**Kick-off: six-axis arc welding robot arm**

Our dealers sell to small fabrication shops that weld frames, brackets and racks in short runs. They want a floor-standing MIG/MAG welding arm, supplied complete with wire feeder, wire spool and torch. We plan on 300 a year.

What it must do:
- Carry 6 kg at the tool flange and reach 1.4 m from the base axis to the wrist centre.
- Move at 150°/s or more on the three main axes and 175°/s on the three wrist axes.
- Repeat within ±0.1 mm.
- Turn at least ±140° about the base, so that one arm serves two or three tables.
- Pass between clamps 240 mm apart with everything ahead of the elbow, wrist straight and cables included. Snagged torch cables are the dealers' commonest complaint.
- Weld at 350 A, 60% duty. Wire and spool are live while welding, and none of that current may find its way through the arm's bearings.

What it must fit:
- Our pedestals: four M16 bolts on a 300 mm square.
- Torches and tools on an ISO 9409-1-63-4-M6 flange.
- Wire of 0.8 to 1.2 mm on S 300 spools (EN ISO 544), 15 kg when full.
- Our control cabinet: six 220 V servo drives of up to 2 kW, with 24 V for brakes.

Dealers install and repair the arm with a small shop crane and hand tools. It may weigh 200 kg at most with feeder, torch and a full spool. After a crash, a mechanic must be able to zero any axis again on site, and changing the encoder battery must not lose the position.

The arm with its welding outfit, but without cabinet and welding source, should cost us no more than €9,000 to build. Processes and suppliers are open.

## Design

**Where the torch cable goes**

The 240 mm gap decides the layout. A forearm that holds its own wrist drives comes out about 200 mm wide, which leaves 40 mm. A 19 mm torch cable hung outside uses that up as soon as it bows 21 mm away from the arm. So the cable goes through the middle of J4, between two wrist cheeks, and through the middle of J6. That calls for hollow reducers at both joints: 36 mm bore at J4 and 29 mm at J6. With their guard tubes and guides in place, 21 and 25 mm remain, and the cable's 20 mm ends pass both. The torch mount turns on an endless rotary connection, so rolling the wrist does not wind the cable up.

The feeder could stand on the floor, but the wire would then be pushed through metres of liner. I put it on the elbow with its rolls on the J4 axis, which leaves about 0.8 m of torch cable. It weighs about 8 kg and sits behind the elbow joint, so it costs 8 × 9.81 × 0.46 = 36 N m at the shoulder. The spool stays on the turret, because a full one at the elbow would cost another 82 N m.

**What the shoulder has to hold**

The lower arm is 560 mm long. The J4 axis lies 180 mm from J3, and the wrist centre is 660 mm along it. With J2 160 mm ahead of the base axis, the reach is 160 + 560 + √(660² + 180²) = 1,404 mm.

At full stretch I count the torch on top of the 6 kg, both at the flange. My mass estimates give J2 (15 × 0.28 + 31 × 0.57 + 10 × 1.0 + 4 × 1.25 + 9 × 1.4) × 9.81 = 485 N m. A 2 kW motor of 7.7 N m through 105:1 at 80% gives 647 N m. A ratio of 80 would give 493, which leaves next to nothing in hand at the motor's rated torque. The size 40 cycloidal reducer is rated at 412 N m for its life and 1,029 N m peak, so full stretch runs above its rating.

Three changes would ease this. A parallel link would move the J3 motor and reducer, 8.1 kg, down to the shoulder, but it saves only 45 N m and adds a link with its bearings. A balancer or the next reducer size costs money on every arm. With €9,000 to spend and full stretch a rare posture, I keep the bare drive for now, but whether its life is long enough stays open.

J1 uses the same motor. The inertia at full reach is about 65 kg m², so its rated 490 N m reaches 150°/s in 0.35 s. Here the harness needs the centre, so the motor stands to one side. A 28-tooth pinion drives an 88-tooth gear on a hollow cycloidal reducer of 32.54:1, 102:1 in all. The gears' 0.2 mm of play at 88 mm radius comes to 0.1 mm at the wrist, or ±0.05 mm.

At full stretch J3 holds (31 × 0.01 + 10 × 0.44 + 4 × 0.69 + 9 × 0.84) × 9.81 = 147 N m against 167 rated, from a 750 W motor at 105:1. J5 sees (4 × 0.08 + 3 × 0.22 + 6 × 0.2) × 9.81 = 21 N m with the load centred 50 mm beyond the flange, against 25. The same load swung sideways falls on J4, which is rated at 44. J6 has 18 N m for a load close to its axis. These three are strain wave units driven by belts, so that their motors can lie beside the cable. The J5 motor lies across the forearm, its lower side 15 mm above the axis and the cable's top at 9.5 mm.

**Iron below, aluminium above**

Each kilogram at the elbow costs 5.5 N m at J2, so the four links from the lower arm to the wrist are cast in A356 and heat treated to T6, and their larger covers are cast too. Base and turret are ductile iron, where weight hardly loads the drives. At 300 a year, sand casting needs only patterns and core boxes. It generally asks for 1.5° of draft and 3 mm of machining stock. The lower arm is a closed box at its waist, 127 × 77 mm, where 485 N m gives only about 5 MPa; its walls of 8 and 11 mm are set by casting and stiffness. Both pilots of each solid reducer are finished in one set-up, so that input gear and reducer share an axis.

The rear box, panel, tray and feeder chassis are laser-cut 2 mm steel. The feeder's hood is punched, because the punch also forms its louvres. Gears are hobbed from 16MnCr5 and hardened. The cable box, the wrist motor's cover and the guides for cables and wire are printed in PA12, since none of them would repay a mould. Motors, reducers, bearings, belts, torch and feed drive are bought.

J1 has a hard stop: a 20 mm steel pin under the turret and a rubber buffer on a lug in the base. At the drive's peak, 1,225 N m at 126 mm radius is 9.7 kN, and on a 29 mm lever that bends the pin at 360 MPa. A run at full speed and reach, 310 J, flattens the buffer and bends the pin for good at about 37 kN. The pin is 42CrMo4 tempered to 32 HRC, and with the turret lifted off it can be pulled out and renewed.

**Cables that turn, and current that must not stray**

Seventeen lines pass J1. Clamped close to the joint they would be twisted to death. They lie instead in a loose loop on a tray in the base, about 1 m between clips, so ±160° is some 160°/m. The welding cores and gas hose are bought for 180°/m and the thin cables for 360°/m. Welding current passes J1 in two 35 mm² torsion cores, then runs up the outside of the lower arm in one 70 mm² cable.

Four wrist leads take J4's turn in a loose coil of two turns. The J6 leads cross J5 in a rolling loop: a drum of 40 mm radius winds 150 mm of them over 215°.

The live parts are kept off the arm. The spool sits on a laminate spindle behind a polycarbonate guard, and its wire leaves by a nylon guide. The feeder's box stands on a 12 mm laminate plate, a laminate tube lines J6, and the torch is bought with an insulated mount.

**Building and mending it**

The turret is built up with its J1 drive, lowered on to the base and screwed from below. Then come harness and tray, the J2 drive and the lower arm. The elbow is assembled on the bench with the J3 and J4 drives. Forearm and wrist follow, then the covers, and at the end the rear box, feeder, spool and torch. The harness is threaded with bare crimp contacts, so none of its plugs has to pass a bore. Motor plates have slots to tighten the belts.

Each joint is zeroed by a 5 mm pin through reamed holes in both links. J1's holes, in base and turret, both lie 103 mm ahead of its axis and 103 mm to the side, so they line up at zero. The battery board has two plugs, so the new pack goes on before the old one comes off.

**Check against the brief**

- Payload 6 kg: by my estimates the motors hold it at full stretch. J2's reducer then carries 485 N m against 412 rated, so its life has to be worked out from the dealers' usual loads and postures, then tested. If it is too short, the next size or a balancer must go in. J3 is only 12% under its rating there, and less with the forearm dipped, on estimated masses and centres of gravity, so that is to be tested too.
- Reach: met, 1,404 mm.
- Speed: J3 to J6 meet it within their motors' rated speed. At 150°/s the J1 and J2 motors turn at about 2,560 and 2,630 rpm, up to 6% above their rated 2,480, so the supplier must confirm them.
- Repeatability ±0.1 mm: to be tested. The J1 gears alone may take half of it.
- Turn: met, ±160°.
- 240 mm gap: met with J4 at zero, 200 mm across the forearm's covers; missed by about 3 mm with the forearm rolled 36°, where its corners stand widest. With the wrist straight J6 can roll the torch instead, so programs would have to keep J4 where the covers face the clamps. The dealers have yet to be asked whether that will do; if not, the covers' corners must be cut back.
- 350 A at 60%: to be tested for heating. The bearings are insulated from the live parts as described.
- Pedestal, flange, spool and cabinet: met, with four 18 mm holes on a 300 mm square, four M6 on a 63 mm circle, a 50 mm spindle for the 50.5 mm bore, and six 220 V motors of 2 kW at most with 24 V brakes.
- Wire: drawn for 1.2 mm only. Tips, rolls and liners for 0.8 and 1.0 mm have still to be listed.
- Crane and hand tools: not shown. The screws take hexagon keys, but the model has no lifting points yet, and their places have to be worked out.
- Mass: missed. The pieces come to about 189 kg without wire and cables, and 15 kg of wire makes that 204 kg. At least 4 kg has to come off, and the weight of the cables and of the J2 and J3 stops besides. Base and turret alone weigh 73 kg, so where their walls can be thinner has to be worked out first.
- Zeroing: met, by a pin at each of the six joints.
- Battery change: met.
- €9,000: not costed; parts, machining and assembly have to be priced before release. The unbalanced shoulder, one motor type for J1 and J2, sand castings and printed plastics serve it.

Three weak spots remain. J2 to J6 have no hard stops and rely on the controller's limits. Should those fail, J2 or J3 could swing the arm into someone, so both need steel stops with buffers just past their ranges, sized for the drive's peak and a run at full speed. That need is missed. J2's peak of 1,029 N m and the stretched arm's 485 N m make 13 kN at 115 mm radius, just outside the reducer, and lower arm and elbow are aluminium castings. The stops' seats, the buffers' travel and a way clear of the cables have to be worked out, and their weight comes on top of an arm that is already too heavy. The shortest J4 lead has 425 mm for 150°, or 353°/m on cable bought for 360. The J1 welding cores also run close to their limit. A first arm should be cycled to prove both sets of cables.

The model that follows still lacks the J2 and J3 stops. They hold up its release, because people may stand near the arm.

design.py (build123d, millimetres) builds the pieces and their assembly, and ends with product, the parts list, where each made piece names the folder of its shop programs. Its other words: bodies: what moves as one, the first standing still; joins: how the copies of a body hold; joints: a tree, each at 0 in the pose drawn; couples: gears, screws, belts and cables; cables: drawn only; order: each copy with the way it comes from, and how far; show: about six seconds of the product at work; stands: false if it is held, hung or bolted down; mounted: what a wall, door or bench holds; yearly: how many are made in a year; spec: the ratings, loads, sizes and flows of such a product; drives: what moves each axis; tools: tool points with their payload. Part 1 of 6:

FILE: design.py
"""Six-axis hollow-wrist arc welding arm, 6 kg, 1.4 m, with wire feeder, spool and torch."""

import math
from bisect import bisect
from contextlib import contextmanager
from functools import cache
from itertools import accumulate, zip_longest

from build123d import *


# The base is built in the product's frame. Each other link has X along it, Y up and Z toward the conduit side.
# Outlines are lists of (x, y, corner radius); rows are (x, y0, y1, z0, z1, fullness).

# ---------------------------------------------------------------- axes and pose
SHOULDER = (160, 440)  # J2, ahead of J1 and above the floor
ARM_LENGTH = 560  # J2 to J3
ELBOW_OFFSET = 180  # J3 to the J4 axis
FOREARM_LENGTH = 660  # along J4 to the wrist centre
LEAN, PITCH, BEND = 28, 34, 87  # lower arm back from upright, forearm above level, wrist down from straight
WRIST_UP, WRIST_DOWN = 105, 110  # J5's range, from straight
DRAFT, STOCK, LEAD_IN = 1.5, 3, 0.8  # castings: draft, machining stock; chamfer of a seat
EDGE_BREAK = 0.3  # cut edges that a hand meets: chamfered on the mill, tumbled, or brushed where a sheet is too large for the tumbler
PRESS, BEARING_PRESS, BEARING_FLOAT = 0.05, 0.02, 0.5  # interference of a tube and of an m5 journal; end play of an outer ring in its H7 seat
SPIGOT_PLAY = 0.03  # every pilot bore is H7 and takes an h7 spigot. The four aluminium links are heat treated to T6
DIAMOND_LAND, DIAMOND_PLAY = 0.25, 0.02  # a carrier's diamond pin: share of its diameter that each land is wide, and its undersize; it bears 0.08 of error toward the pilot
DIAMOND_PRESS, DIAMOND_LEAD = 0.02, 1.1  # its p6 shank's interference, and the chamfers of its ends; it fills two blind holes, which keep it in place
MASTER_PIN, PIN_WAY = 5, 6  # each joint is zeroed by a pin through reamed holes in both links; its way past the reducer

# ---------------------------------------------------------------- screws: pitch, clearance hole, head, key
METRIC = {3: (0.5, 3.4, 5.5, 2.5), 4: (0.7, 4.5, 7, 3), 5: (0.8, 5.5, 8.5, 4), 6: (1, 6.6, 10, 5), 8: (1.25, 9, 13, 6), 10: (1.5, 11, 16, 8), 14: (2, 15.5, 21, 12)}
FINE = 1.5  # pitch of plugs and glands
WASHERS = {4: (4.3, 9, 0.8), 5: (5.3, 10, 1), 6: (6.4, 12, 1.6), 8: (8.4, 16, 1.6), 10: (10.5, 20, 2), 14: (15, 28, 2.5)}  # ISO 7089, 300 HV: bore, outside, thickness
PLUG, GLAND, CONDUIT_THREAD, LOCKNUT = 12, 16, 36, 5
O_RING, O_RING_AT, GROOVE_FLOOR = 2, 6, 1.55  # cord; its groove behind a reducer's flange; depth of its grooves, for 22% squeeze
# The O-ring of a 130 motor lies in a three-cornered groove round its pilot. The J3 motor keeps its short pilot whole, and its O-ring lies in the face
MOTOR_RING, MOTOR_RING_CHAMFER, MOTOR_RING_FLOOR, SHORT_LEAD_IN = 1.5, 2.1, 1.15, 0.4  # cord; grooves for 18 to 23% squeeze; chamfer of a short pilot
J3_MOTOR_RING, J3_RING_GROOVE = 74, 2  # its bore, and the width of its groove
VENT, VENT_PITCH, VENT_LENGTH = 10, 1, 8  # DIN 906 plug, taken out to let air and old grease leave

# ---------------------------------------------------------------- bought drives
# Servo motors with brake and absolute encoder; key is (width, height above the shaft, length), sockets are (behind the face, diameter)
MOTOR_130 = dict(square=130, pilot=110, spigot=5, pcd=145, screw=8, ears=4, flange=12, length=170, cap=37, shaft=22, out=45, key=(6, 2.5, 32), end_screw=8, sockets=((112, 28), (152, 22)), reach=90)
MOTOR_80 = dict(square=80, pilot=70, spigot=3, pcd=90, screw=6, ears=4, flange=8, length=140, cap=30, shaft=19, out=35, key=(6, 2.5, 25), end_screw=6, sockets=((92, 18), (124, 16)), reach=56)
MOTOR_60 = dict(square=60, pilot=50, spigot=3, pcd=70, screw=4, ears=4, flange=7, length=102, cap=24, shaft=11, out=30, key=(4, 1.5, 20), end_screw=4, sockets=((85, 10), (96, 10)), reach=30)
MOTOR_40 = dict(square=40, pilot=30, spigot=2.5, pcd=46, screw=4, ears=2, flange=6, length=98, cap=22, shaft=8, out=25, key=(3, 1.2, 18), end_screw=3, sockets=((82, 8), (92, 8)), reach=20)
# Cycloidal reducers: the case's flange seats on z = 0 with its pilot behind; the carrier's face is at "face", sealed by an O-ring of bore "ring"
# and clocked by a diamond dowel (diameter, length); "master" is the angle at which the mastering pin passes the flange
RV_50C = dict(od=222, pcd=208, screws=8, screw=8, pilot=182, rear=14, flange=22, front=26, face=54, carrier=150, inner_pcd=125, inner=10, angles=(-22, 0, 22), input=64, ring=90, dowel=(10, 26), ratio=32.54)
RV_40E = dict(od=190, pcd=175, screws=16, screw=8, pilot=160, rear=18, flange=24, front=22, face=52, carrier=128, inner_pcd=96, inner=14, angles=(-20, 20), input=24, ring=36, dowel=(10, 26), master=67.5, ratio=105)
RV_20E = dict(od=145, pcd=133, screws=16, screw=6, pilot=120, rear=16, flange=20, front=18, face=45, carrier=96, inner_pcd=70, inner=10, angles=(-20, 20), input=20, ring=36, dowel=(8, 22), master=292.5, ratio=105)
# Hollow strain wave units for J4, J5 and J6, each with the teeth of its two pulleys and of its belt; "seat" is where the flange screws' heads bear, "grip" and "web"
# are the thicknesses under the output and input screws; "screws" are those of flange, output and input, and "tapped" the depths of the last two
WRIST_WAVE = dict(ratio=50, small=16, screws=(3, 4, 3), outputs=8, tapped=(10, 5.9), web=7)
WAVE_20 = dict(WRIST_WAVE, size=20, od=95, flange=8, seat=8, pcd=84, body=74, nose=74, front=16, depth=25.5, face=21, output=62, output_pcd=46, output_start=0, grip=7, bore=21, shaft=29, input=38, input_pcd=31, end=31.5, teeth=30, belt=156)
WAVE_25 = dict(WRIST_WAVE, size=25, od=103, flange=11, seat=7.5, pcd=94, body=85, nose=80, front=17, depth=20, face=21, output=72, output_pcd=58, output_start=22.5, grip=9, bore=29, shaft=35, input=41, input_pcd=35, end=26, master=15, teeth=32, belt=41, guide=54)
WAVE_32 = dict(ratio=50, small=20, screws=(5, 5, 4), outputs=12, tapped=(7.5, 4.5), web=8, size=32, od=147, flange=11, seat=11, pcd=132, body=115, nose=115, front=19, depth=32.5, face=25)
WAVE_32 |= dict(output=97, output_pcd=72, output_start=0, bore=36, shaft=44, input=54, input_pcd=45, end=39.5, master=45, teeth=40, belt=56, guide=70)
# Centre gear on the J1 reducer's hollow input sleeve; bearing and seal are (bore, outside, width)
J1_GEAR = dict(module=2, teeth=88, pinion=28, width=16, bore=53, hub=96, hub_length=7, pcd=82, screw=5, shoulder=4, bearing=(60, 78, 10), seal=(50, 72, 8), pinion_hub=(42, 19), pinion_gap=10, set_screw=(6, 8), puller_pcd=132)
BACKLASH, GEAR_RECESS, INPUT_GRIP = 0.1, 2, 18
J1_TUBE, SEAL_CONE = dict(bore=44, collar=56, thick=4, nose=46.4), 18  # cable guard; its nose and the cone behind it are the seal's lead-in to DIN 3760
# HTD 5M belts
BELT_PITCH, BELT_WIDTH, BELT_BACK, BELT_LAND = 5, 9, 1.17, 0.57
BELT_TOOTH = [(0.58, 1.94), (1.07, 1.61), (1.44, 0.97), (1.8, 0)]
GUIDE_FACE = 0.2  # of the flange, of diameter "guide", on the large J4 and J6 pulleys
GROOVE, GROOVE_DEPTH = 3.3, 2.2
PULLEY_WIDTH, PULLEY_RECESS, BELT_OFFSET = 14, 2.5, 5.5
SMALL_PULLEY_HUB, SMALL_PULLEY_MIDDLE = (20, 8), 14.5

# ---------------------------------------------------------------- base
FOOT, FOOT_TOP, FOOT_RELIEF, FOOT_INNER = 173, 31, 5, 58
ANCHOR_SQUARE, ANCHOR_HOLE = 300, 18  # for M16
BASE_RADIUS, BASE_TOP, BASE_TAIL, BASE_WALL = 154, 160, 129, 11
DECK_LOW, DECK_HIGH = 82, 98  # web under the J1 reducer
BASE_WINDOW, BOX_SCREWS_Y, BOX_SCREWS_Z = (60, 22, 128), (-80, 80), (45, 130)  # way into the rear box
# J1 hard stop: a steel pin under the turret meets a buffer that straddles a lug in the base, 1 degree past each limit. The drive's peak loads
# the pin to 360 MPa; a run at full speed and reach, 310 J, flattens the buffer and bends the pin at 37 kN. The lug's root then carries 260 MPa
# at most, in ductile iron 500-7 that yields at 320, so that the pin is the one piece to be renewed
STOP_RADIUS, STOP_PIN, STOP_SEAT = 126, (20, 32, 42), 170  # the pin: diameter, length in the turret and below it
STOP_LUG, LUG_FILLET, STOP_BUFFER = (115, 36, 154), 5, (20, 13, 6, 34)  # inner face, width, top; at wall and deck; the buffer's depth, pads, bridge and legs
J1_MASTER, J1_OUTLET, ZERO_DOT = (103, 103), (0, -39), (3, 2)  # mastering hole and grease outlet; diameter and depth of a zero mark
DRAIN, DRAIN_PCD = 6.6, 236  # drain, knock-out and tooling holes, by which the castings are screwed down for milling
# The harness takes J1's turn over about 1 m between two clips: one under the deck, and one on the axis in the turret. From the first it lies loose on a tray,
# in a loop of a full turn, and then rises through the guard tube. In each clip it is taped to 1 mm over the bore
HARNESS_CLIP = (35, 15, 2, 32)  # bore, width, thickness, from its screw to its middle
HARNESS_LOOP = dict(enters=30, straight=90, outer=110, inner=60, leaves=-25, rise=55)  # heading at the clip, run from it, radii in plan, heading toward the axis, radius up to the tube
TRAY_SEAT, TRAY_EAR, TRAY_PLAY, TRAY_GAP = 7, 24, 0.3, 2  # height and diameter of the ears' seats in the feet, and their play; the gap round the tray drains it
TRAY_SCREWS = [(106, 106), (106, -106), (-120, 125), (-120, -125)]
EARTH_AT, EARTH_LUG = (80, 88), 1.7  # (y, z) on the base's rear face; thickness of the lug's palm
BOX_DEPTH, BOX_WIDTH, BOX_HEIGHT, BOX_MIDDLE, BOX_LIP = 101, 310, 156, 84, 21
SHEET, BEND_RADIUS = 2, 2
PANEL_SCREWS_X, PANEL_SCREW_IN, CLINCH_HOLE, STANDOFF_HOLE = (-138, -46, 46, 138), 12, 5.4, 4.2
SOCKETS_X, SOCKET_HOLE, SOCKET_SCREWS = (-112, -52), (35, 66), (32, 83)  # power and signal
AIR_FITTINGS, FEEDER_SOCKET_AT, WELD_SOCKET_AT, SENSOR_SOCKET_AT = [(52, 34), (82, 34), (112, 34)], (88, -24), (26, -24), (18, 34)
# Round fittings that go through a wall: thread, flange, height, depth behind the face, bore
AIR_FITTING, FEEDER_SOCKET, WELD_SOCKET, SENSOR_SOCKET = (14, 20, 6, 24, 6), (20, 30, 7, 18, 14), (30, 42, 10, 30, 13), (12, 18, 8, 16, 8)
BOARD, BOARD_AT, BOARD_HOLES, STANDOFF = (44, 76, 1.6), (122, 0), (36, 68), 8  # encoder battery board
BATTERY_AT, BATTERY_SCREWS, BOARD_PLUGS = (-122, 0), 70, (27, -26)
POINTER, POINTER_SCREWS, POINTER_OVER, TICK = (76, 26, 3), (22, 58), 4, 9

# ---------------------------------------------------------------- turret
SKIRT_RADIUS, SKIRT_LOW, SKIRT_HIGH = 166, 168, 213
J1_SEAT, TURRET_DECK, TURRET_WALL = 156, 222, 7  # reducer's flange; J1 motor's face and floor of the hood
J1_MOTOR_ANGLE = 258  # round from the front toward the conduit side
HEAD_RADIUS, HEAD_FACE = 98, 40
UPRIGHT = [(200, -163, -58, -62, 104, 2.5), (230, -173, -58, -54, 80, 2.8), (260, -188, -60, -47, 60, 3.2), (320, -214, -63, -40, 43, 4), (385, -244, -67, -36, 36, 5), (425, -250, -70, -35, 35, 5)]
UPRIGHT_ROOM = [(226, -161, -70, -45, 68, 2.8), (260, -179, -69, -39, 51, 3.2), (318, -204, -72, -32, 34, 4), (338, -206, -78, -26, 26, 4)]
SPINE, SPINE_FAR, SPINE_NEAR = [(-214, 198, 16), (100, 198, 16), (100, 365, 18), (-214, 311, 34)], -33, 72
CHAMBER = [(30, [(-140, 205, 14), (104, 205, 14), (88, 358, 24), (-140, 316, 24)]), (100, [(-137, 208, 12), (101, 208, 12), (83, 351, 24), (-137, 313, 22)]), (168, [(-132, 212, 8), (99, 212, 8), (76, 329, 12), (-132, 309, 12)])]
CHAMBER_FACE, CHAMBER_WINDOW = 165, [(-94, 238, 14), (76, 238, 14), (60, 308, 14), (-94, 292, 14)]
SIDE_COVER = [(-129, 222, 3), (96, 222, 3), (75, 326, 6), (-129, 306, 6)]
SIDE_COVER_SCREWS = [(-104, 231), (87, 232), (66, 317), (-104, 300)]
ZERO_PLATE, ZERO_AT, ZERO_SCREWS = (54, 20), (4, 185), 33
CABLE_BOX, CABLE_BOX_AT, CABLE_BOX_SCREWS = (66, 68, 86), (-176, 246), [(-20, 23), (18, -24)]
CONDUIT_HOLE_AT, CONDUIT_FACE, CONDUIT = (283, 128), 84, 32
WELD_ELBOW, WELD_ELBOW_ANGLE, PRINT_WALL = (24, 26, 18, 20, 28), 3, 3  # thread, outside, bore, height of its axis, length
LOBE_FACE, BRACKET_SCREWS_X, BRACKET_SCREWS_Y, J1_PLUG_Y = -190, (-64, 16), (184, 207), 195
TOOLING_HOLES = [(-122, -68), (112, -84)]
J1_VENT_AT, J1_VENT_Z, VENT_SEAT = (62, 188), -150, 16  # the vent starts on a spot face of that diameter in the round skirt
TURRET_CLIP_Y, TURRET_CLIP_RIB = 260, 20  # height of the harness clip on the J1 axis, and width of the rib that carries it on the hood's far wall
TURRET_GLANDS = [(-172, 250), (-172, 280), (118, 286), (150, 286)]  # leads of the J1 and J2 motors

# ---------------------------------------------------------------- lower arm
ARM_PARTING, SHOULDER_END, ELBOW_END = 120, 90, 71
ARM_ROWS = [(0, -90, 90, 94, 152, 5), (54, -78, 87, 94, 165, 5), (114, -62, 86, 96, 175, 4.5), (204, -47, 86, 101, 179, 4), (304, -41, 86, 103, 180, 4), (404, -45, 83, 98, 175, 4), (484, -57, 77, 88, 162, 4.5), (560, -71, 71, 83, 144, 5)]
ARM_ROOM = [(60, -58, 66, 115, 152, 5), (114, -54, 78, 106, 164, 4.5), (204, -39, 78, 109, 168, 3.8), (304, -33, 78, 111, 169, 3.8), (404, -37, 75, 106, 164, 4), (490, -44, 60, 101, 150, 4.5)]  # walls of 8; the outer one, of 11, feeds the clips' bosses
SHOULDER_POCKET, SHOULDER_FLOOR = [(-76, -77, 70), (20, -77, 80), (110, -32, 20), (110, 48, 22), (10, 71, 100), (-76, 71, 68)], 113
ELBOW_POCKET, ELBOW_FLOOR = [(442, -18, 14), (546, -58, 60), (618, -58, 54), (618, 58, 54), (546, 58, 60), (442, 36, 14)], 99
CLIP_PADS = 185  # as cast, the clips' bosses stand level, and the arm lies on them for milling
POCKET_DRAINS = [(92, -14), (92, 26), (478, -12), (478, 22)]
CLIPS, CLIP_REACH = [(168, 14, 180), (289, 21, 183), (421, 17, 176)], 17
WELD_CABLE, CLIP_BAND = 18, (12, 1.4)  # H01N2-D, 70 mm2
WELD_CORE = 12.5  # two torsion cores of 35 mm2 take its place through J1

# ---------------------------------------------------------------- elbow
ELBOW_DISC, J3_SEAT, J3_MOTOR_SEAT = 79, 35, -42
NECK = [(-59, -62, -40, -12, 10, 2.5), (-54, -80, -20, -24, 21, 3), (-44, -95, -8, -32, 27, 3.5), (0, -122, -8, -38, 32, 4), (42, -152, -26, -44, 41, 4.5), (75, -172, -52, -50, 54, 4.5), (115, -184, -58, -62, 66, 4.5), (180, -190, -58, -70, 72, 4.5), (232, -186, -66, -52, 54, 4), (254, -176, -80, -34, 36, 3.5), (262, -160, -96, -18, 18, 3)]
NECK_ROOM = [(86, 8, 10), (110, 8, 10), (160, 80, 20), (152, 160, 10), (70, 160, 10), (70, 70, 30)]
FEEDER_LUG, LUG_TOP = [(-129, 84, 6), (-125, 33, 14), (-70, -14, 6), (10, 0, 6), (10, 84, 6)], 80
ELBOW_BUMP = [(120, 36, 8), (168, 44, 10), (180, 100, 8), (120, 100, 8)]
DRUM_REAR, DRUM_RADIUS, CAP_SEAT, ELBOW_REAR = 116, 91, 210, 56
J4_SEAT, J4_BOSS, J4_PULLEY_ROOM, J4_BELT_ROOM = 221, 74, 40, [(-32.5, -5, 4), (-15, -86, 12), (28, -86, 12), (36, -5, 4)]  # under the cap; (y, z) from the J4 axis
J4_MOTOR_Y, J4_PLATE_SEAT, J4_PLATE, J4_PLATE_SCREWS = 5, 160, (62, 84), (40, 72)
MOTOR_BOX, MOTOR_BOX_FAR, MOTOR_BOX_NEAR = [(51, 122, 8), (176, 122, 26), (176, 250, 26), (51, 250, 8)], -114, 52  # far side
REAR_COVER, REAR_COVER_SCREWS = (128, -108, 244, 46), [(134, -92), (134, 30), (238, 30), (238, -92)]
SIDE_BOSS = [(30, [(104, 78, 20), (192, 92, 16), (203, 160, 100), (206, 244, 14), (60, 247, 14), (70, 150, 100)]), (70, [(106, 85, 18), (190, 95, 16), (201, 160, 100), (205, 237, 12), (64, 242, 12), (84, 150, 100)]), (100, [(109, 91, 16), (188, 98, 14), (198, 160, 100), (204, 229, 12), (68, 235, 12), (95, 150, 100)])]
SIDE_FACE, SIDE_WINDOW = 97, [(120, 106, 14), (166, 110, 14), (158, 210, 14), (98, 214, 14)]
ELBOW_COVER_SCREWS, ELBOW_FITTING_AT = [(81, 221), (195, 215), (178, 114), (114, 105)], (141, 134)
ELBOW_COVER_DEPTH, CONDUIT_ELBOW, CONDUIT_ELBOW_ANGLE = 11, (36, 40, 32, 22, 30), 215
ELBOW_CROWN, ELBOW_CROWN_RISE = [(108, 158, 16), (184, 158, 16), (182, 202, 24), (88, 228, 16)], 3  # the cover's swelling above the conduit
ELBOW_GLANDS, ELBOW_GLAND_FACE = [(104, 62), (130, 70)], -53  # leads of the J3 motor
CAP_LENGTH, CAP_SCREW_CIRCLE, CAP_PAD, CAP_PAD_HOLES = 38, 164, (93.5, 26, 20), [(-6, 9), (6, 9)]  # the pad for a cable clip: height above the axis, width, length
REAR_COVER_DEPTH, HOSE_BUSH = 9, (8, 12, 16)  # the bush's bore, hole and flange
TORCH_CABLE, TORCH_GROMMET, SENSOR_BUSH_Z = 19, (25, 30, 35), 28  # coaxial, with liner, gas way and two control cores
# Through J4 the torch cable slides in a guide of its own, from the rear cover to the forearm. The guide turns with the forearm, and the four wrist leads lie still in
# its grooves, inside the steel guard tube. Behind it they go twice round its tail, side by side, and on to a clip; this loose coil opens and closes as J4 turns
J4_TUBE, J4_GUIDE = dict(od=35, bore=33, collar=39, thick=4, start=162), dict(bore=21, tail=23.5, body=32.7, start=46, cone=(144, 152), ears=3)
J4_WAYS, J4_WAY, J4_WAY_RADIUS, J4_GUIDE_PCD = (345, 315, 285, 255), 4.7, 14.15, 50  # the grooves: angles from Y toward Z, width, and radius of their middles
J4_TIE, J4_TIE_AT = (31.8, 3.6, 1.2), 156  # holds the leads in the grooves: bore, width, thickness
J4_COIL = dict(radius=26, pitch=20, rear=78, start=945, end=120)  # with J4 at zero; rear and start are the first lead's x and angle, end is the angle left to its groove
J4_COIL_IN = [((139, 23, -9), (140, 42, -7)), ((120, 26, -26), (117, 44, -27)), ((87, 22, -30), (77, 33, -28)), ((76, -1, -28), (62, 0, -27))]  # from the clip to the coil: places of the first and last lead
J4_COIL_OUT = [(0.1, 25, 85), (0.28, 22.5, 50), (0.5, 19, 24), (0.8, 15, 4)]  # from the coil to the groove: share of the way, radius, angle left
J4_CLIP, J4_CLIP_AT, J4_CLIP_SEAT = dict(bore=10, width=10, thick=1.2, bend=1, hole=4.4, reach=13, end=18), (31, 18), 150  # the leads pass it at (y, z) from the J4 axis

# ---------------------------------------------------------------- forearm
FOREARM = [(263, -41, 13), (343, -39, 60), (416, -7, 120), (500, -6, 250), (590, -27, 200), (644, -56, 60), (702, -57, 26), (724, -33, 26), (726, 24, 30), (709, 54, 24), (646, 56, 300), (520, 74, 800), (340, 92, 600), (252, 94, 18)]
COVER_JOINT, COVER_DEPTH, COVER_WALL, COVER_SEAT, CROWN = 85, 15, 4, 10, 5
COVER_SCREWS = [(263, 52), (327, 85), (452, 73), (577, 58), (709, 34), (701, -42), (583, -21), (457, 0), (332, -31), (270, -15)]
TUNNEL, FAR_PRONG, FORK_ROOT, PRONG_STEP, FOREARM_WALL = 57, -75, 478, 588, 6  # way of the torch cable
FOREARM_RIM = 4.5  # at the covers' joints; draft and crown make it 7.5 at its root
J4_FLANGE_INSIDE, J5_BOSS, J5_BOSS_FACE, J5_SEAT = 268, 54, 34, 41
J5_MOTOR_Y, J5_PLATE_SEAT, J5_PLATE, J5_PLATE_SCREWS, MOTOR_PLATE = 45, 64, (100, 60), (84, 40), 5
SUPPORT_BEARING, STUB_PILOT, STUB_BORE, STUB_PCD = (50, 65, 7), 28, 18, 37
TIE_HOLES = [(x, z) for x in (310, 390) for z in (-30, 30)]  # in the bridge, for the leads' ties
FOREARM_LEAD_HOLE, STUB_SHOULDER, STUB_GRIP = (390, 30), 54, 9
BELT_RELIEF = (40, 4, 8)  # milled off two bosses, 4 clear of the belt: diameter, distance from the screw, height each side of the joint
J5_PLATE_BOSS, J4_RECESS, J4_HUB, J5_MASTER = (13, 47.5), 4, 54, 48
LEAD_PLUGS, LEAD_PLUGS_AT, LEAD_PLUG_SCREWS = (36, 20, 11), (444, 36), 30  # in-line plugs of the J6 leads
LEAD_CLIP, LEAD_CLIP_AT, LEAD_CLIP_SCREW = (9.4, 4.6, 8, 1.2), 16, 10  # on the stub shaft and in the lead guide: width, height, length, wall
# The J6 leads cross J5 one on the other, in a rolling loop. A drum on the stub shaft winds 150 mm of them over the joint's 215 degrees, and the loop's bend, of five
# diameters' radius, rolls 75 mm along a guide under the lead cover. In the guide, x runs back from the J5 axis and z outward from the cover's joint
LEAD_DRUM, LEAD_BEND, LEAD_SLOPE, LOOP_WOUND = 40, 23, 4, 96  # radii to the leads' middle; the guide's rise in degrees; the bend's middle with the drum full
LEAD_WAY, LEAD_WALL, LEAD_GUIDE_HEIGHT, LEAD_EARS = 5, 1.5, 10, ((50, 160), (50, -30))  # the ears' radii and angles
LEAD_TURNS, LEAD_PITCH, LEAD_RETURN, LEAD_WINDOW = (14, 15.5), 4.6, 66, (89, 110)  # still bends of the power and encoder leads, which bring them side by side under each clip
DRUM_WEB, DRUM_SCREWS = 2.5, ((21, -22.5), (21, -157.5))

# ---------------------------------------------------------------- wrist and torch
WRIST_RADIUS, WRIST_REAR, J6_SEAT, J6_PLATE_SEAT = 53, 58, 108, 60
NEAR_CHEEK, FAR_CHEEK = (18, 32), (-62.5, -72)  # inner and outer faces
J6_PLATE_SCREWS, J6_COVER_SCREWS = [(x, y) for x in (-34.5, 34.5) for y in (-52, -30)], [(-35, 0), (35, 0)]
J6_PLATE, J6_LID, BELT_TAKE_UP, COVER_EAR = (-42, -61, 42, -20), (-42, -18.5, 42, 17), 3, 2.5  # motor plate and the lid beside it
LEAD_SLOT = (12, 35)  # in the far cheek: width, and its end from the J5 axis
FLANGE_RADIUS, TOOL_FACE = 51.5, 148
TOOL_PCD, TOOL_SPIGOT, TOOL_PILOT, TOOL_RECESS, TOOL_DOWEL = 63, 80, 40, 6, (6, 12)  # ISO 9409-1-63-4-M6
CORE_TUBE = dict(od=28, bore=25, collar=33, thick=2, length=73, nose=27)  # an insulator, so that spatter cannot bridge from the torch cable's end to the wrist
MOUNT_RADIUS, MOUNT_END, NECK_START, NECK_BEND, NECK_ANGLE, NECK_LENGTH, NOZZLE_LENGTH = 43, 198, 290, 341, 30, 83, 92

# ---------------------------------------------------------------- wire feeder, on the elbow
FEEDER_AT, FEEDER_FLOOR, FEEDER_SIZE, FEEDER_BEVEL, HOOD_SHEET = (-160, -25), 110, (304, 188, 198), 24, 1.2  # width
LOUVRE, LOUVRE_COLUMNS, LOUVRE_ROWS = (68, 12, 5), (-80, 0, 80), (35, 55, 137, 157)
HOOD_PADS, HOOD_PAD, HOOD_SCREWS, HOOD_SCREW_HEIGHT, CHASSIS_LIP = (-72, 72), (40, 16, 3), (-135, 135), 14, 24
TOP_LIP, TOP_SCREW_IN = (120, 20), 11  # on each end wall, so that the hood braces it
LUG_SCREWS = [(-110, -22), (-110, 14), (-62, -22), (-62, 14)]
# From here on (x, y) lie on the feeder's floor, about its middle
FEEDER_BRACKET, PLATE_SCREWS = (0, -61, 150, 19), [(14, 5), (14, -47), (120, 5), (120, -47)]
INSULATOR, PLATE_THICKNESS, FEEDER_BOLTS = (-130, -89, 147, 79), 12, [(-117, 66), (-117, -76), (112, 66), (112, -76)]
INSULATOR_WASHER, BOLT_WASHER = (6.4, 18, 1.6), (8.4, 24, 2)  # ISO 7093
FEED_ROLLS, FEED_ROLL, DRIVE_SCREWS = (-21, 21), 40, [(-72, 15), (-72, -39), (72, 15), (72, -39)]
AIR_AT, CONTROL_AT = (-61, 19), (-61, 48)  # (y, height) on the end walls
VALVE_AT, FEEDER_GLAND_AT, VALVE_BODY, VALVE_STEM = (-11, 36), (-40, 36), (22, 30), 12  # gas and control come in from the elbow
GAS_THREAD, AIR_NIPPLES, WIRE_COUPLING = 12, (34, 49), 16
SOCKET_THREAD, SOCKET_LENGTH, SOCKET_LUG = 30, 36, 25  # the torch cable's socket, and the place of its stud and set screw
# The torch cable's ends: spigot, its length, length of the body. Each lies under a rubber boot; the power pin passes J6 and J4 with its boot on
CABLE_END, POWER_PIN, TORCH_NIPPLE, NIPPLE_NECK = 20, (16, 24, 14), (14, 14, 22), (12, 5)  # the neck, for a set screw: diameter, length
PIN_FLAT, BOOT_LAP, COUPLING_BOOT = 1, 4, (19.4, 23, 8)  # depth of the pin's flat; how far its boot enters the socket; the other boot's free bore, outside, and length on the cable
# The torch mount turns on a stem that passes current, gas, wire and the switch's two cores. J4 and J6 so leave the cable untwisted, whatever their sum
SWIVEL_COLLAR, SWIVEL_REAR, SWIVEL_FRONT = (30, 6, 20), -19, 30  # the collar's diameter and faces, and the stem's ends, from the tool face

# ---------------------------------------------------------------- wire spool, on the turret
SPOOL_AT, SPOOL, SPOOL_NEAR = (-5, 443), (300, 103, 50.5), -225  # EN ISO 544 S 300: outside, width, least bore
# The coil is live, so spindle, guard and guide are all of plastic, and 5 mm of laminate at least cover the bracket's screws
SPINDLE_JOURNAL, GUARD_PIN, GUARD_PIN_AT = 50, (5, 12), (13, 0)  # the pin keeps the guard from turning
# The wire guide aims along the tangent of a half-used coil. Wire from a full or empty coil, at either flange, then turns 25 degrees at most, over a flare
# wider than the 123 mm at which 1.2 mm wire takes a set
WIRE_TANGENT, WIRE_FLARE, FLARE_ANGLE, WIRE_THROAT, GUIDE_MOUTH = 115, 130, 25, 5, 118  # the mouth: along the wire from that tangent point
GUIDE_FLANGE, GUIDE_SCREWS, GUIDE_WINDOW, GUIDE_WALL, GUIDE_TAIL = (60, 64, 6), (22, 25), (54, 36), 2.5, 10
WIRE_CONDUIT, CUFF = 12, (17, 18, 10)  # the conduit's rubber cuff: outside, length on the guide and on the conduit
BRACKET_SHEET, BRACKET_BEND, OUTLET_ANGLE, OUTLET_REACH, OUTLET_WIDTH, OUTLET_TAB = 8, 12, 148, 187, 90, 122
GUARD_RADIUS, GUARD_DEPTH, GUARD_SHEET, GUARD_CORNER, GUARD_DRAFT = 166, 112, 2.5, 14, 3
GUARD_SLOT, GUARD_ANGLE, KNOB_WASHER = (60, 27), OUTLET_ANGLE - 8, (13, 37, 3)  # width, and depth past the wire; where it points; ISO 7093
BRAKE_WASHER, FELT, SPINDLE_PCD, KNOB_THREAD = (80, 50.5, 7.5), 10, 34, 12  # the washers as fitted, and their free thickness
COIL = (172, 220)  # what is left of the wire


# ---------------------------------------------------------------- sculpting
def section(x, y0, y1, z0, z1, n, mid):
    """The outline across X at x: y0 to y1 wide at height mid, z0 to z1 high; n is 2 for an ellipse and 6 for nearly square."""
    y, half, edges = (y0 + y1) / 2, (y1 - y0) / 2, []
    for high in (z1 - mid, z0 - mid):
        lean = math.tan(math.radians(2 * DRAFT)) * abs(high)
        turns = [k * math.pi / 400 for k in range(401)]
        rise = [abs(math.sin(t)) ** (2 / n) if 0 < k < 400 else 0 for k, t in enumerate(turns)]
        fine = [(y + (half - lean * r) * math.copysign(abs(math.cos(t)) ** (2 / n), math.cos(t)), mid + high * r) for t, r in zip(turns, rise)]
        run = [0, *accumulate(math.dist(a, b) for a, b in zip(fine, fine[1:]))]
        spots = [(bisect(run, s := run[-1] * k / 16) - 1, s) for k in range(1, 16)]
        between = [[a + (b - a) * (s - run[i]) / (run[i + 1] - run[i]) for a, b in zip(fine[i], fine[i + 1])] for i, s in spots]
        ways = [Vector(0, -lean, way * high).normalized() * (run[-1] / 16) for way in (1, -1)]
        edges.append(Edge.make_spline([Vector(x, *p) for p in (fine[0], *between, fine[-1])], ways, parameters=list(range(17)), scale=False))
    return Wire(edges)


def even(rows, count):
    """Rows at even steps, on curves that pass through the given ones and never overshoot them."""
    steps = [math.hypot(b[0] - a[0], max(abs(v - u) for u, v in zip(a[1:5], b[1:5]))) for a, b in zip(rows, rows[1:])]
    rates = [[(v - u) / h for u, v in zip(a, b)] for a, b, h in zip(rows, rows[1:], steps)]
    slopes = [rates[0], *([2 * p * q / (p + q) if p * q > 0 else 0 for p, q in zip(a, b)] for a, b in zip(rates, rates[1:])), rates[-1]]
    out = []
    for i in range(count):
        s, k = i * sum(steps) / (count - 1), 0
        while k < len(steps) - 1 and s > steps[k]:
            s, k = s - steps[k], k + 1
        t, h = s / steps[k], steps[k]
        out.append([(1 + 2 * t) * (1 - t) ** 2 * a + t * (1 - t) ** 2 * h * p + t * t * (3 - 2 * t) * b + t * t * (t - 1) * h * q for a, b, p, q in zip(rows[k], rows[k + 1], slopes[k], slopes[k + 1])])
    return out


def round_end(row, radius, way, fall):
    """Rows that close a link round its joint, from the row on the axis outward; the outer face falls toward the tip."""
    x, _, _, z0, z1, n = row
    turns = [math.radians(a) for a in (15, 30, 45, 58, 69, 78, 84)]
    return [(x + way * radius * math.sin(t), -radius * math.cos(t), radius * math.cos(t), z0 + 14 * (t / turns[-1]) ** 6, z1 - fall * math.sin(t), n) for t in turns]


def body(rows, mid=0, at=Plane.XY, count=12):
    """A smooth solid along X through rows (x, y0, y1, z0, z1, n), widest on the parting at height mid."""
    return Solid.make_loft([at * section(*row, mid) for row in even(rows, count)])


def rounded(corners, z=0):
    """A closed wire at height z through corners (x, y, radius), listed anticlockwise."""
    arcs = []
    for before, here, after in zip(corners[-1:] + corners[:-1], corners, corners[1:] + corners[:1]):
        p = Vector(*here[:2], z)
        u, v = ((Vector(*c[:2], z) - p).normalized() for c in (before, after))
        half = math.radians(u.get_angle(v)) / 2
        reach = here[2] / math.tan(half)
        arcs.append((p + u * reach, p + (u + v).normalized() * (here[2] / math.sin(half) - here[2]), p + v * reach))
    return Wire([e for arc, following in zip(arcs, arcs[1:] + arcs[:1]) for e in (Edge.make_three_point_arc(*arc), Edge.make_line(arc[2], following[0]))])


def inset(corners, by):
    """The same outline, smaller all round; no corner gets sharper than R2."""
    out = []
    for before, here, after in zip(corners[-1:] + corners[:-1], corners, corners[1:] + corners[:1]):
        u, v = (Vector(b[0] - a[0], b[1] - a[1]).normalized() for a, b in ((before, here), (here, after)))
        shift = Vector(-u.Y - v.Y, u.X + v.X) * (by / (1 + u.dot(v)))
        out.append((here[0] + shift.X, here[1] + shift.Y, max(here[2] - math.copysign(1, u.cross(v).Z) * by, 2)))
    return out


def swell(*levels):
    """A smooth solid through outlines given as (height, corners)."""
    return Solid.make_loft([rounded(corners, z) for z, corners in levels])


def slab(corners, start, *ends, edge=0, draft=DRAFT):
    """An outline at height start, drawn with draft to each end and rounded there."""
    face, halves = Face(rounded(corners)), []
    for end in ends:
        high = abs(end - start)
        half = Solid.extrude_taper(face if face.normal_at().Z > 0 else -face, (0, 0, high), draft)
        if edge:
            half = half.fillet(edge, half.edges().filter_by_position(Axis.Z, high - 0.01, high + 0.01))
        halves.append(Pos(0, 0, start) * (half if end > start else half.mirror(Plane.XY)))
    return halves[0].fuse(*halves[1:]).solid() if halves[1:] else halves[0]


def turned(profile, at=Plane.XY, arc=360):
    """A solid of revolution about the plane's normal, from points (radius, height) or (radius, height, corner radius)."""
    points = [Vector(p[0], 0, p[1]) for p in profile]
    face = Face(Wire.make_polygon(points))
    for point, p in zip(points, profile):
        if len(p) > 2:
            face = face.fillet_2d(p[2], [face.vertices().sort_by_distance(point)[0]])
    return at * Solid.revolve(face, arc, Axis.Z)


def barrel(radius, low, high, edge, at=Plane.XY):
    """A round boss across the parting, with draft both ways."""
    lean = math.tan(math.radians(DRAFT))
    return turned([(0, low), (radius + lean * low, low, edge), (radius, 0), (radius - lean * high, high, edge), (0, high)], at)


def boss(d, start, end, at=(0, 0), draft=DRAFT):
    """A round boss or core print of diameter d at height start, narrowing to its end."""
    return turned([(0, start), (d / 2, start), (d / 2 - abs(end - start) * math.tan(math.radians(draft)), end), (0, end)], Plane((*at, 0)))


def box_outline(x0, y0, x1, y1, r):
    return [(x0, y0, r), (x1, y0, r), (x1, y1, r), (x0, y1, r)]


def polar(r, angle, centre=(0, 0)):
    return centre[0] + r * math.cos(math.radians(angle)), centre[1] + r * math.sin(math.radians(angle))


def circle(pcd, count, start=0, centre=(0, 0)):
    return [polar(pcd / 2, start + 360 * k / count, centre) for k in range(count)]


def grid(xs, ys):
    return [(x, y) for x in xs for y in ys]


def along_x(x=0, y=0, z=0, way=1):
    """A plane square to X whose own y is Y."""
    return Plane((x, y, z), (0, 0, -way), (way, 0, 0))


def along_y(y=0, x=0, z=0, way=1):
    """A plane square to Y whose own x is X."""
    return Plane((x, y, z), (1, 0, 0), (0, way, 0))


def level(z=0, x=0, y=0, way=1):
    """A plane square to Z whose own x is X."""
    return Plane((x, y, z), (1, 0, 0), (0, 0, way))


def spot(axis, at, height):
    """The point at that height along an axis such as "-Y", and at (x, y), (x, z) or (y, z) across it."""
    return Vector(*at[: (k := "XYZ".index(axis[1]))], height, *at[k:])


def facing(axis, at=(0, 0), height=0):
    """A plane through that point which looks along the axis."""
    way = 1 if axis[0] == "+" else -1
    return {"X": along_x, "Y": along_y, "Z": level}[axis[1]](**dict(zip("xyz", spot(axis, at, height))), way=way)


def prism(axis, corners, low, high):
    """An outline across an axis, drawn straight from low to high."""
    across = Plane(spot(axis, (0, 0), low), spot(axis, (1, 0), 0), spot(axis, (1, 0), 0).cross(spot(axis, (0, 1), 0)))
    return Solid.extrude(across * Face(rounded(corners)), spot(axis, (0, 0), high - low))


# ---------------------------------------------------------------- machined features
CUTS = []  # the features of the piece last built, in the order in which they are cut
BLANKS = []  # its turned profile, or its flat sheet and bends


class Side:
    """One side of the piece being built. Heights are the piece's own coordinates along the axis that the side looks along."""

    def __init__(self, axis, tools):
        self.axis, self.way, self.tools = axis, 1 if axis[0] == "+" else -1, tools

    def cut(self, kind, name, solids, top, floor, **sizes):
        self.tools += solids
        CUTS.append(dict(axis=self.axis, kind=kind, name=name, top=top, floor=floor, **sizes))

    def sink(self, kind, name, profile, points, top, floor, **sizes):
        """Round holes, from a profile of (radius, depth below top)."""
        tool = turned([(0, 0.5), (profile[0][0], 0.5), *((r, -depth) for r, depth in profile)])
        self.cut(kind, name, [facing(self.axis, p, top) * tool for p in points], top, floor, points=points, **sizes)

    def face(self, name, box, floor, stock=STOCK):
        top = floor + self.way * stock
        self.cut("face", name, [prism(self.axis, box_outline(*box, 1), floor, top + self.way)], top, floor, box=box)

    def pocket(self, name, corners, top, floor):
        self.cut("pocket", name, [prism(self.axis, corners, floor, top + self.way)], top, floor, corners=corners)

    def bore(self, name, d, top, floor, at=(0, 0), cored=0, fit=False, lead=LEAD_IN):
        """A milled round pocket; one that fits is finished to size and has a lead-in."""
        depth, mouth = abs(top - floor), [(d / 2 + lead, 0), (d / 2, lead)] if fit and lead else [(d / 2, 0)]
        self.sink("bore", name, [*mouth, (d / 2, depth), (0, depth)], [at], top, floor, d=d, cored=cored, fit=fit, lead=lead)

    def lead_in(self, name, d, top, lead, at=(0, 0)):
        """The chamfer of a bore that is finished from the other side."""
        self.sink("lead-in", name, [(d / 2 + lead, 0), (d / 2 - 0.5, lead + 0.5), (0, lead + 0.5)], [at], top, top - self.way * 6, d=d, lead=lead)

    def groove(self, name, d, width, top, depth, at=(0, 0)):
        """A round groove in a face; d is its middle."""
        inner, outer = (d - width) / 2, (d + width) / 2
        tool = turned([(inner, -depth), (outer, -depth), (outer, 0.5), (inner, 0.5)], facing(self.axis, at, top))
        self.cut("groove", name, [tool], top, top - self.way * depth, points=[at], d=d, width=width)

    def dowel(self, name, rv, face, at):
        """Takes half of a carrier's dowel, whose lead seats where the reamer ends."""
        self.drill(name + " dowel hole", rv["dowel"][0], face, face - self.way * (rv["dowel"][1] / 2 - 1), [at], ream=True)

    def ring_seat(self, name, rv, face, at=(0, 0), cored=0):
        """A shallow recess in the face that a carrier is screwed to; its wall backs the O-ring."""
        self.bore(name + " O-ring seat", rv["ring"] + 2 * O_RING, face, face - self.way * GROOVE_FLOOR, at, cored)

    def counterbore(self, name, d, top, floor, points):
        self.sink("counterbore", name, [(d / 2, abs(top - floor)), (0, abs(top - floor))], points, top, floor, d=d)

    def drill(self, name, d, top, floor, points, ream=False):
        depth = abs(top - floor)
        end = [(d / 2, depth), (d / 2 - 0.1, depth), (d / 2 - 0.1, depth + 1), (0, depth + 1 + 0.182 * (d - 0.2))] if ream else [(d / 2, depth), (0, depth + 0.182 * d)]
        self.sink("ream" if ream else "drill", name, end, points, top, floor, d=d)

    def vent(self, top, room, at):
        """A tapped hole from the outside through to a grease room."""
        self.tap("grease vent", VENT, top + self.way * 5, VENT_LENGTH + 9, [at], VENT_PITCH, abs(top - room) + 5)

    def tap(self, name, d, top, depth, points, pitch=None, drilled=None):
        pitch = pitch or METRIC[d][0]
        core, drilled = d - pitch, drilled or depth + 2.5 * pitch
        profile = [(d / 2, depth), (core / 2, depth), (core / 2, drilled), (0, drilled + 0.182 * core)]
        self.sink("tap", name, profile, points, top, top - self.way * depth, d=d, pitch=pitch, drilled=drilled)


@contextmanager
def machined(*axes):
    """Gives the sides named, and takes their features out of the piece being built."""
    tools = []
    sides = [Side(axis, tools) for axis in axes]
    yield sides if len(sides) > 1 else sides[0]
    add(tools, mode=Mode.SUBTRACT)


def spun(profile):
    """Revolves a profile of (radius, height) into the piece being built."""
    BLANKS.append(profile)
    with BuildSketch(Plane.XZ) as half:
        Polygon(*profile, align=None)
    revolve(half.sketch, Axis.Z)


def k_factor(t, r):
    return 0.38 if r <= t else 0.43


def allowance(angle, t=SHEET, r=BEND_RADIUS):
    """Length of the flat that goes into a bend."""
    return math.radians(abs(angle)) * (r + k_factor(t, r) * t)


def deduction(angle, t=SHEET, r=BEND_RADIUS):
    """By how much the flat is shorter than the two outside lengths at a bend."""
    return 2 * (r + t) * math.tan(math.radians(abs(angle)) / 2) - allowance(angle, t, r)


def sheet(flat, t=SHEET, bends=(), r=BEND_RADIUS, forms=((), ())):
    """Adds a sheet to the piece being built. Each bend (from, to, angle) folds what lies left of its line; forms are (raised, hollowed)."""
    face = flat.faces()[0]
    BLANKS.append(dict(flat=face, thickness=t, bends=bends, radius=r))
    metal = Solid.extrude(face, (0, 0, t))
    if forms[0]:
        metal = metal.fuse(*forms[0]).cut(*forms[1])
    for a, b, angle in bends:
        zone, span = allowance(angle, t, r), math.dist(a, b)
        line = Plane((*a, 0), (b[0] - a[0], b[1] - a[1], 0), (0, 0, 1)).location
        beyond = lambda y, deep=900: line * Solid.make_box(span, deep, 900, Plane((0, y, -450)))
        hinge = Axis((0, -zone / 2, t + r if angle > 0 else -r), (math.copysign(1, angle), 0, 0))
        root = (line.inverse() * (metal & beyond(-zone / 2, zone)).solid()).faces().sort_by(Axis.Y)[0]
        flap = (Pos(0, -zone) * line.inverse() * (metal & beyond(zone / 2)).solid()).rotate(hinge, abs(angle))
        metal = metal.cut(beyond(-zone / 2)).fuse(line * Solid.revolve(root, abs(angle), hinge), line * flap)
    add(metal)

def both_ways(axis, at, half, angle):
    """Two like bends at plus and minus that place along X or Y."""
    return [((s * at, s * half), (s * at, -s * half), angle) if axis == "X" else ((-s * half, s * at), (s * half, s * at), angle) for s in (1, -1)]


def tray(length, width, end, side):
    """Draws the flat of a tray with close corners and gives its bends. end: half an end wall as (y, height); side: the side walls' height."""
    x, y, less, corner = length / 2, width / 2, deduction(90), SHEET + BEND_RADIUS
    clear, inside = corner + 0.5 - less, x - SHEET - 0.2
    quarter = [(x + end[-1][1] - less, 0), *((x + h - less, v) for v, h in end[::-1]), (x + clear, end[0][0]), (x + clear, y - corner), (x - corner, y - corner)]
    quarter += [(x - corner, y + clear), (inside, y + clear), (inside, y + side - less)]
    half = quarter[1:] + [(-u, v) for u, v in quarter[:0:-1]]
    Polygon(*half, *((-u, -v) for u, v in half), align=None)
    return both_ways("X", x - less / 2, y + 0.1, 90) + both_ways("Y", y - less / 2, inside + 0.1, 90)


def holes(d, points):
    """Round holes in the sketch being drawn."""
    with Locations(*points):
        Circle(d / 2, mode=Mode.SUBTRACT)


def rod(d, low, high, at=(0, 0), axis="+Z", mode=Mode.ADD):
    """A plain cylinder in the piece being built."""
    add(Solid.make_cylinder(d / 2, abs(high - low), facing("+" + axis[1], at, min(low, high))), mode=mode)


def block(x0, y0, z0, x1, y1, z1, mode=Mode.ADD):
    add(Solid.make_box(x1 - x0, y1 - y0, z1 - z0, Plane((x0, y0, z0))), mode=mode)


def hexagon(flats, low, high, mode=Mode.ADD):
    with BuildSketch(Plane.XY.offset(low)) as outline:
        RegularPolygon(flats / 2, 6, major_radius=False)
    extrude(outline.sketch, amount=high - low, mode=mode)


# ---------------------------------------------------------------- places that follow from the sizes
def belt_span(wave):
    """Distance between the axes of a strain wave unit and its motor."""
    small, large = (n * BELT_PITCH / (2 * math.pi) for n in (wave["small"], wave["teeth"]))
    span = wave["belt"] * BELT_PITCH / 2
    for _ in range(40):
        a = math.asin((large - small) / span)
        span = (wave["belt"] * BELT_PITCH - large * (math.pi + 2 * a) - small * (math.pi - 2 * a)) / (2 * math.cos(a))
    return span


def centres(gear):
    return gear["module"] * (gear["teeth"] + gear["pinion"]) / 2


def case_holes(rv, centre=(0, 0), start=0):
    return circle(rv["pcd"], rv["screws"], start + 180 / rv["screws"], centre)


def carrier_holes(rv, centre=(0, 0), start=0):
    return [polar(rv["inner_pcd"] / 2, start + third + a, centre) for third in (0, 120, 240) for a in rv["angles"]]


def dowel_hole(rv, centre=(0, 0), start=0):
    return polar(rv["inner_pcd"] / 2, start + 180, centre)


def master_hole(unit, centre=(0, 0), start=0):
    return polar(unit["pcd"] / 2, start + unit["master"], centre)


def flange_holes(wave, centre=(0, 0)):
    return circle(wave["pcd"], 12, 0, centre)


def output_holes(wave):
    return circle(wave["output_pcd"], wave["outputs"], wave["output_start"])


def input_holes(wave):
    return circle(wave["input_pcd"], 6)


def motor_holes(motor, centre=(0, 0), start=45):
    return circle(motor["pcd"], motor["ears"], start, centre)


def drum_turn(k):
    """Centre of the bend by which the power (0) or encoder (1) lead leaves the drum's rim for the stub shaft's clip."""
    r = LEAD_TURNS[k]
    x = r + (0.5 - k) * LEAD_PITCH
    return x, math.sqrt((LEAD_DRUM - r) ** 2 - x**2)


def about(centre, size):
    """The four corners of a rectangle."""
    return grid(*((c - s / 2, c + s / 2) for c, s in zip(centre, size)))


UPWARD = Plane((0, 0, 0), (0, 1, 0), (0, 0, 1))  # for rows that run up Y; their y is -X
J3, J4, J5 = (ARM_LENGTH, 0), (ELBOW_OFFSET, 0), (FOREARM_LENGTH, 0)  # in the lower arm, across the elbow, in the forearm
J1_MOTOR = polar(centres(J1_GEAR), J1_MOTOR_ANGLE)
J4_MOTOR = (ELBOW_OFFSET + J4_MOTOR_Y, -math.sqrt(belt_span(WAVE_32) ** 2 - J4_MOTOR_Y**2))
J5_MOTOR = (FOREARM_LENGTH - math.sqrt(belt_span(WAVE_20) ** 2 - J5_MOTOR_Y**2), J5_MOTOR_Y)
J6_MOTOR = (0, -belt_span(WAVE_25))
J1_FACE, J2_FACE, J3_FACE, J4_FACE = J1_SEAT - RV_50C["face"], HEAD_FACE + RV_40E["face"], J3_SEAT + RV_20E["face"], J4_SEAT + WAVE_32["face"]
J5_FLANGE = J5_SEAT + WAVE_20["flange"]
J5_FACE, J6_FACE = J5_FLANGE - WAVE_20["face"], J6_SEAT + WAVE_25["face"]
J1_GEAR_SEAT = J1_SEAT + RV_50C["rear"] + J1_GEAR["hub_length"]
J1_BEARING = J1_GEAR_SEAT - GEAR_RECESS + J1_GEAR["width"] + J1_GEAR["shoulder"]
J1_SEAL = J1_BEARING + J1_GEAR["bearing"][2] + 1
J4_CLIP_HOLE, J4_GUIDE_HOLES = (ELBOW_OFFSET + J4_CLIP_AT[0] + J4_CLIP["reach"], J4_CLIP_AT[1]), circle(J4_GUIDE_PCD, 2, 30)
SUPPORT_SEAT = -COVER_JOINT + SUPPORT_BEARING[2]
MOTOR_RING_AT = MOTOR_RING_CHAMFER * (1 - math.sqrt(0.5))  # the middle of the three-cornered groove
BRACKET_TOP = FEEDER_FLOOR - PLATE_THICKNESS
ZERO_HOLES = [(ZERO_AT[0] + side * ZERO_SCREWS / 2, ZERO_AT[1]) for side in (-1, 1)]
CABLE_BOX_HOLES = [(CABLE_BOX_AT[0] + x, CABLE_BOX_AT[1] + y) for x, y in CABLE_BOX_SCREWS]
BELT_RELIEFS = [polar(BELT_RELIEF[0] / 2 + BELT_RELIEF[1], 80, at) for at in COVER_SCREWS[6:8]]
LEAD_PLUG_HOLES = [(LEAD_PLUGS_AT[0], LEAD_PLUGS_AT[1] + side * LEAD_PLUG_SCREWS / 2) for side in (-1, 1)]
STUB_LENGTH, STUB_HEAD, DRUM_HOLES = COVER_JOINT + FAR_CHEEK[1], 3, [polar(*at) for at in DRUM_SCREWS]
LOOP_MIDDLE, LOOP_LOW = LEAD_DRUM - LEAD_BEND, LEAD_DRUM - 2 * LEAD_BEND
LOOP_DRAWN, LOOP_UNWOUND = (LOOP_WOUND + LEAD_DRUM * math.radians(WRIST_DOWN - bend) / 2 for bend in (BEND, -WRIST_UP))
GUIDE_CLIP = (LEAD_RETURN + LEAD_CLIP[2], LOOP_LOW + 2 * LEAD_TURNS[0] + LEAD_PITCH / 2)
LEAD_GUIDE_HOLES = [(GUIDE_CLIP[0], GUIDE_CLIP[1] - LEAD_CLIP_SCREW), *(polar(*at) for at in LEAD_EARS)]
LEAD_GUIDE_PLANE = Plane((*J5, -COVER_JOINT), polar(1, 180 - LEAD_SLOPE), (0, 0, -1))
STUB_HOLES, TOOL_HOLES, TOOL_DOWEL_AT = [polar(STUB_PCD / 2, a) for a in (-22.5, 67.5, 112.5, 202.5)], circle(TOOL_PCD, 4, 45), polar(TOOL_PCD / 2, 0)
BASE_DRAINS, J2_KNOCK_OUTS = circle(DRAIN_PCD, 4, 45), circle(RV_40E["pcd"], 4, 360 / RV_40E["screws"], SHOULDER)
HARNESS_CLIP_AT = polar(-HARNESS_LOOP["straight"], HARNESS_LOOP["enters"], polar(HARNESS_LOOP["outer"] - HARNESS_CLIP[3], HARNESS_LOOP["enters"] + 90))
HARNESS_CLIP_HIGH, TURRET_CLIP_AT = HARNESS_CLIP[0] / 2 + HARNESS_CLIP[2], (-HARNESS_CLIP[3], TURRET_CLIP_Y)
EARTH_HOLE = (-EARTH_AT[0], EARTH_AT[1] - BOX_MIDDLE)
J2_VENT_Y, J3_VENT_Y = SHOULDER[1] + HEAD_RADIUS, 1 - ELBOW_DISC
ANCHORS = about((0, 0), (ANCHOR_SQUARE, ANCHOR_SQUARE))
BOX_HOLES = grid(BOX_SCREWS_Y, [z - BOX_MIDDLE for z in BOX_SCREWS_Z])
PANEL_HOLES = grid(PANEL_SCREWS_X, (PANEL_SCREW_IN - BOX_HEIGHT / 2, BOX_HEIGHT / 2 - PANEL_SCREW_IN))
SOCKET_HOLES = [p for x in SOCKETS_X for p in about((x, 0), SOCKET_SCREWS)]
BATTERY_HOLES = [(BATTERY_AT[0], BATTERY_AT[1] + side * BATTERY_SCREWS / 2) for side in (-1, 1)]
STANDOFFS = about(BOARD_AT, BOARD_HOLES) + BATTERY_HOLES
WIRE_AT = (FEEDER_AT[1], ELBOW_OFFSET - FEEDER_FLOOR)  # the J4 axis on the feeder's end walls
BUSH_HOLES = [(FEEDER_FLOOR + height, FEEDER_AT[1] - y) for y, height in (VALVE_AT, FEEDER_GLAND_AT)]  # (y, z) on the elbow, in line with valve and gland
BUSH_HOLES += [(ELBOW_OFFSET, SENSOR_BUSH_Z)]
SPINDLE_HOLES, BRACKET_HOLES = circle(SPINDLE_PCD, 4), circle(SPINDLE_PCD, 4, GUARD_ANGLE)
SWIVEL_LOCK = SWIVEL_REAR + NIPPLE_NECK[1] / 2 + 0.3
SPINDLE_SHOULDER = LOBE_FACE - BRACKET_SHEET - SPOOL_NEAR - BRAKE_WASHER[2]
SPINDLE_LENGTH = SPINDLE_SHOULDER + SPOOL[1] + 2 * BRAKE_WASHER[2]
OUTLET_OUT = LOBE_FACE - SPOOL_NEAR + SPOOL[1] / 2  # from the bracket's face to the middle of the spool
GUIDE_SLANT = math.degrees(math.asin(WIRE_TANGENT / OUTLET_REACH))  # of the wire to the bracket's arm
GUIDE_INSIDE = math.sqrt(OUTLET_REACH**2 - WIRE_TANGENT**2) - GUIDE_MOUTH  # from the tab's outer face back to the guide's mouth, and on to its throat
GUIDE_OUTSIDE = WIRE_FLARE * math.sin(math.radians(FLARE_ANGLE)) - GUIDE_INSIDE
GUIDE_SHIFT = -BRACKET_SHEET / 2 * math.tan(math.radians(GUIDE_SLANT))  # of the tab's window, across the arm
GUIDE_HOLES = [(GUIDE_SHIFT + side * GUIDE_SCREWS[0], side * GUIDE_SCREWS[1]) for side in (-1, 1)]


# ---------------------------------------------------------------- base
def base_outline(by):
    """The round body with its square tail, smaller by a wall."""
    with BuildSketch(mode=Mode.PRIVATE) as plan:
        Circle(BASE_RADIUS - by)
        Rectangle(FOOT + STOCK + 2 - 1.5 * by, 2 * (BASE_TAIL - by), align=(Align.MAX, Align.CENTER))
        fillet(plan.vertices().filter_by_position(Axis.X, -110, -50), 60 + by)
        fillet(plan.vertices().group_by(Axis.X)[0], 10)
    return plan.sketch.face()


@cache
def base_outside():
    quarter = [(FOOT_INNER - 12, BASE_RADIUS + 4, 10), (FOOT_INNER, FOOT, 8), (FOOT, FOOT, 22), (FOOT, FOOT_INNER, 8), (BASE_RADIUS + 4, FOOT_INNER - 12, 10)]
    half = [*quarter[::-1], *((-x, y, r) for x, y, r in quarter[:2]), (-FOOT - 5.7, FOOT, 14)]
    with BuildPart(mode=Mode.PRIVATE) as cast:
        add(slab([*half, *((x, -y, r) for x, y, r in half[::-1])], FOOT_RELIEF, FOOT_TOP, edge=2.5))
        add(Solid.extrude_taper(Pos(0, 0, FOOT_TOP - 2) * base_outline(0), (0, 0, BASE_TOP - FOOT_TOP + 2), 1.2))
        fillet(cast.edges().group_by(Axis.Z)[-1], 3)
        for x, y in grid((-FOOT + 0.5, FOOT_INNER + 2), (-FOOT + 0.5, FOOT_INNER + 2)):  # four feet
            add(slab(box_outline(x, y, x + FOOT - FOOT_INNER - 2.5, y + FOOT - FOOT_INNER - 2.5, 22), FOOT_RELIEF, -STOCK, draft=5))
    return cast.part.solid()


def stop_lug(wall):
    """Blends into the wall, of that radius, and into the deck."""
    inner, half, top = -STOP_LUG[0], STOP_LUG[1] / 2, STOP_LUG[2] + STOCK
    plan = [(inner, half, 3), (-math.sqrt(wall**2 - half**2), half, LUG_FILLET), (-math.sqrt((wall + 1) ** 2 - (half + 10) ** 2), half + 10, 0.5), (-wall - 6, half + 10, 0.5)]
    foot = [(half + 12, DECK_HIGH - 4, 0.5), (half + 12, DECK_HIGH - 0.5, 0.5), (half - 0.01, DECK_HIGH, LUG_FILLET + 3), (half - 0.01, DECK_HIGH + 12, 0.5)]
    lug = prism("+Z", [*plan, *((x, -y, r) for x, y, r in plan[::-1])], DECK_HIGH - 2, top)
    return lug.fuse(prism("+X", [*foot, *((-y, z, r) for y, z, r in foot[::-1])], -wall - 4, inner - 3))
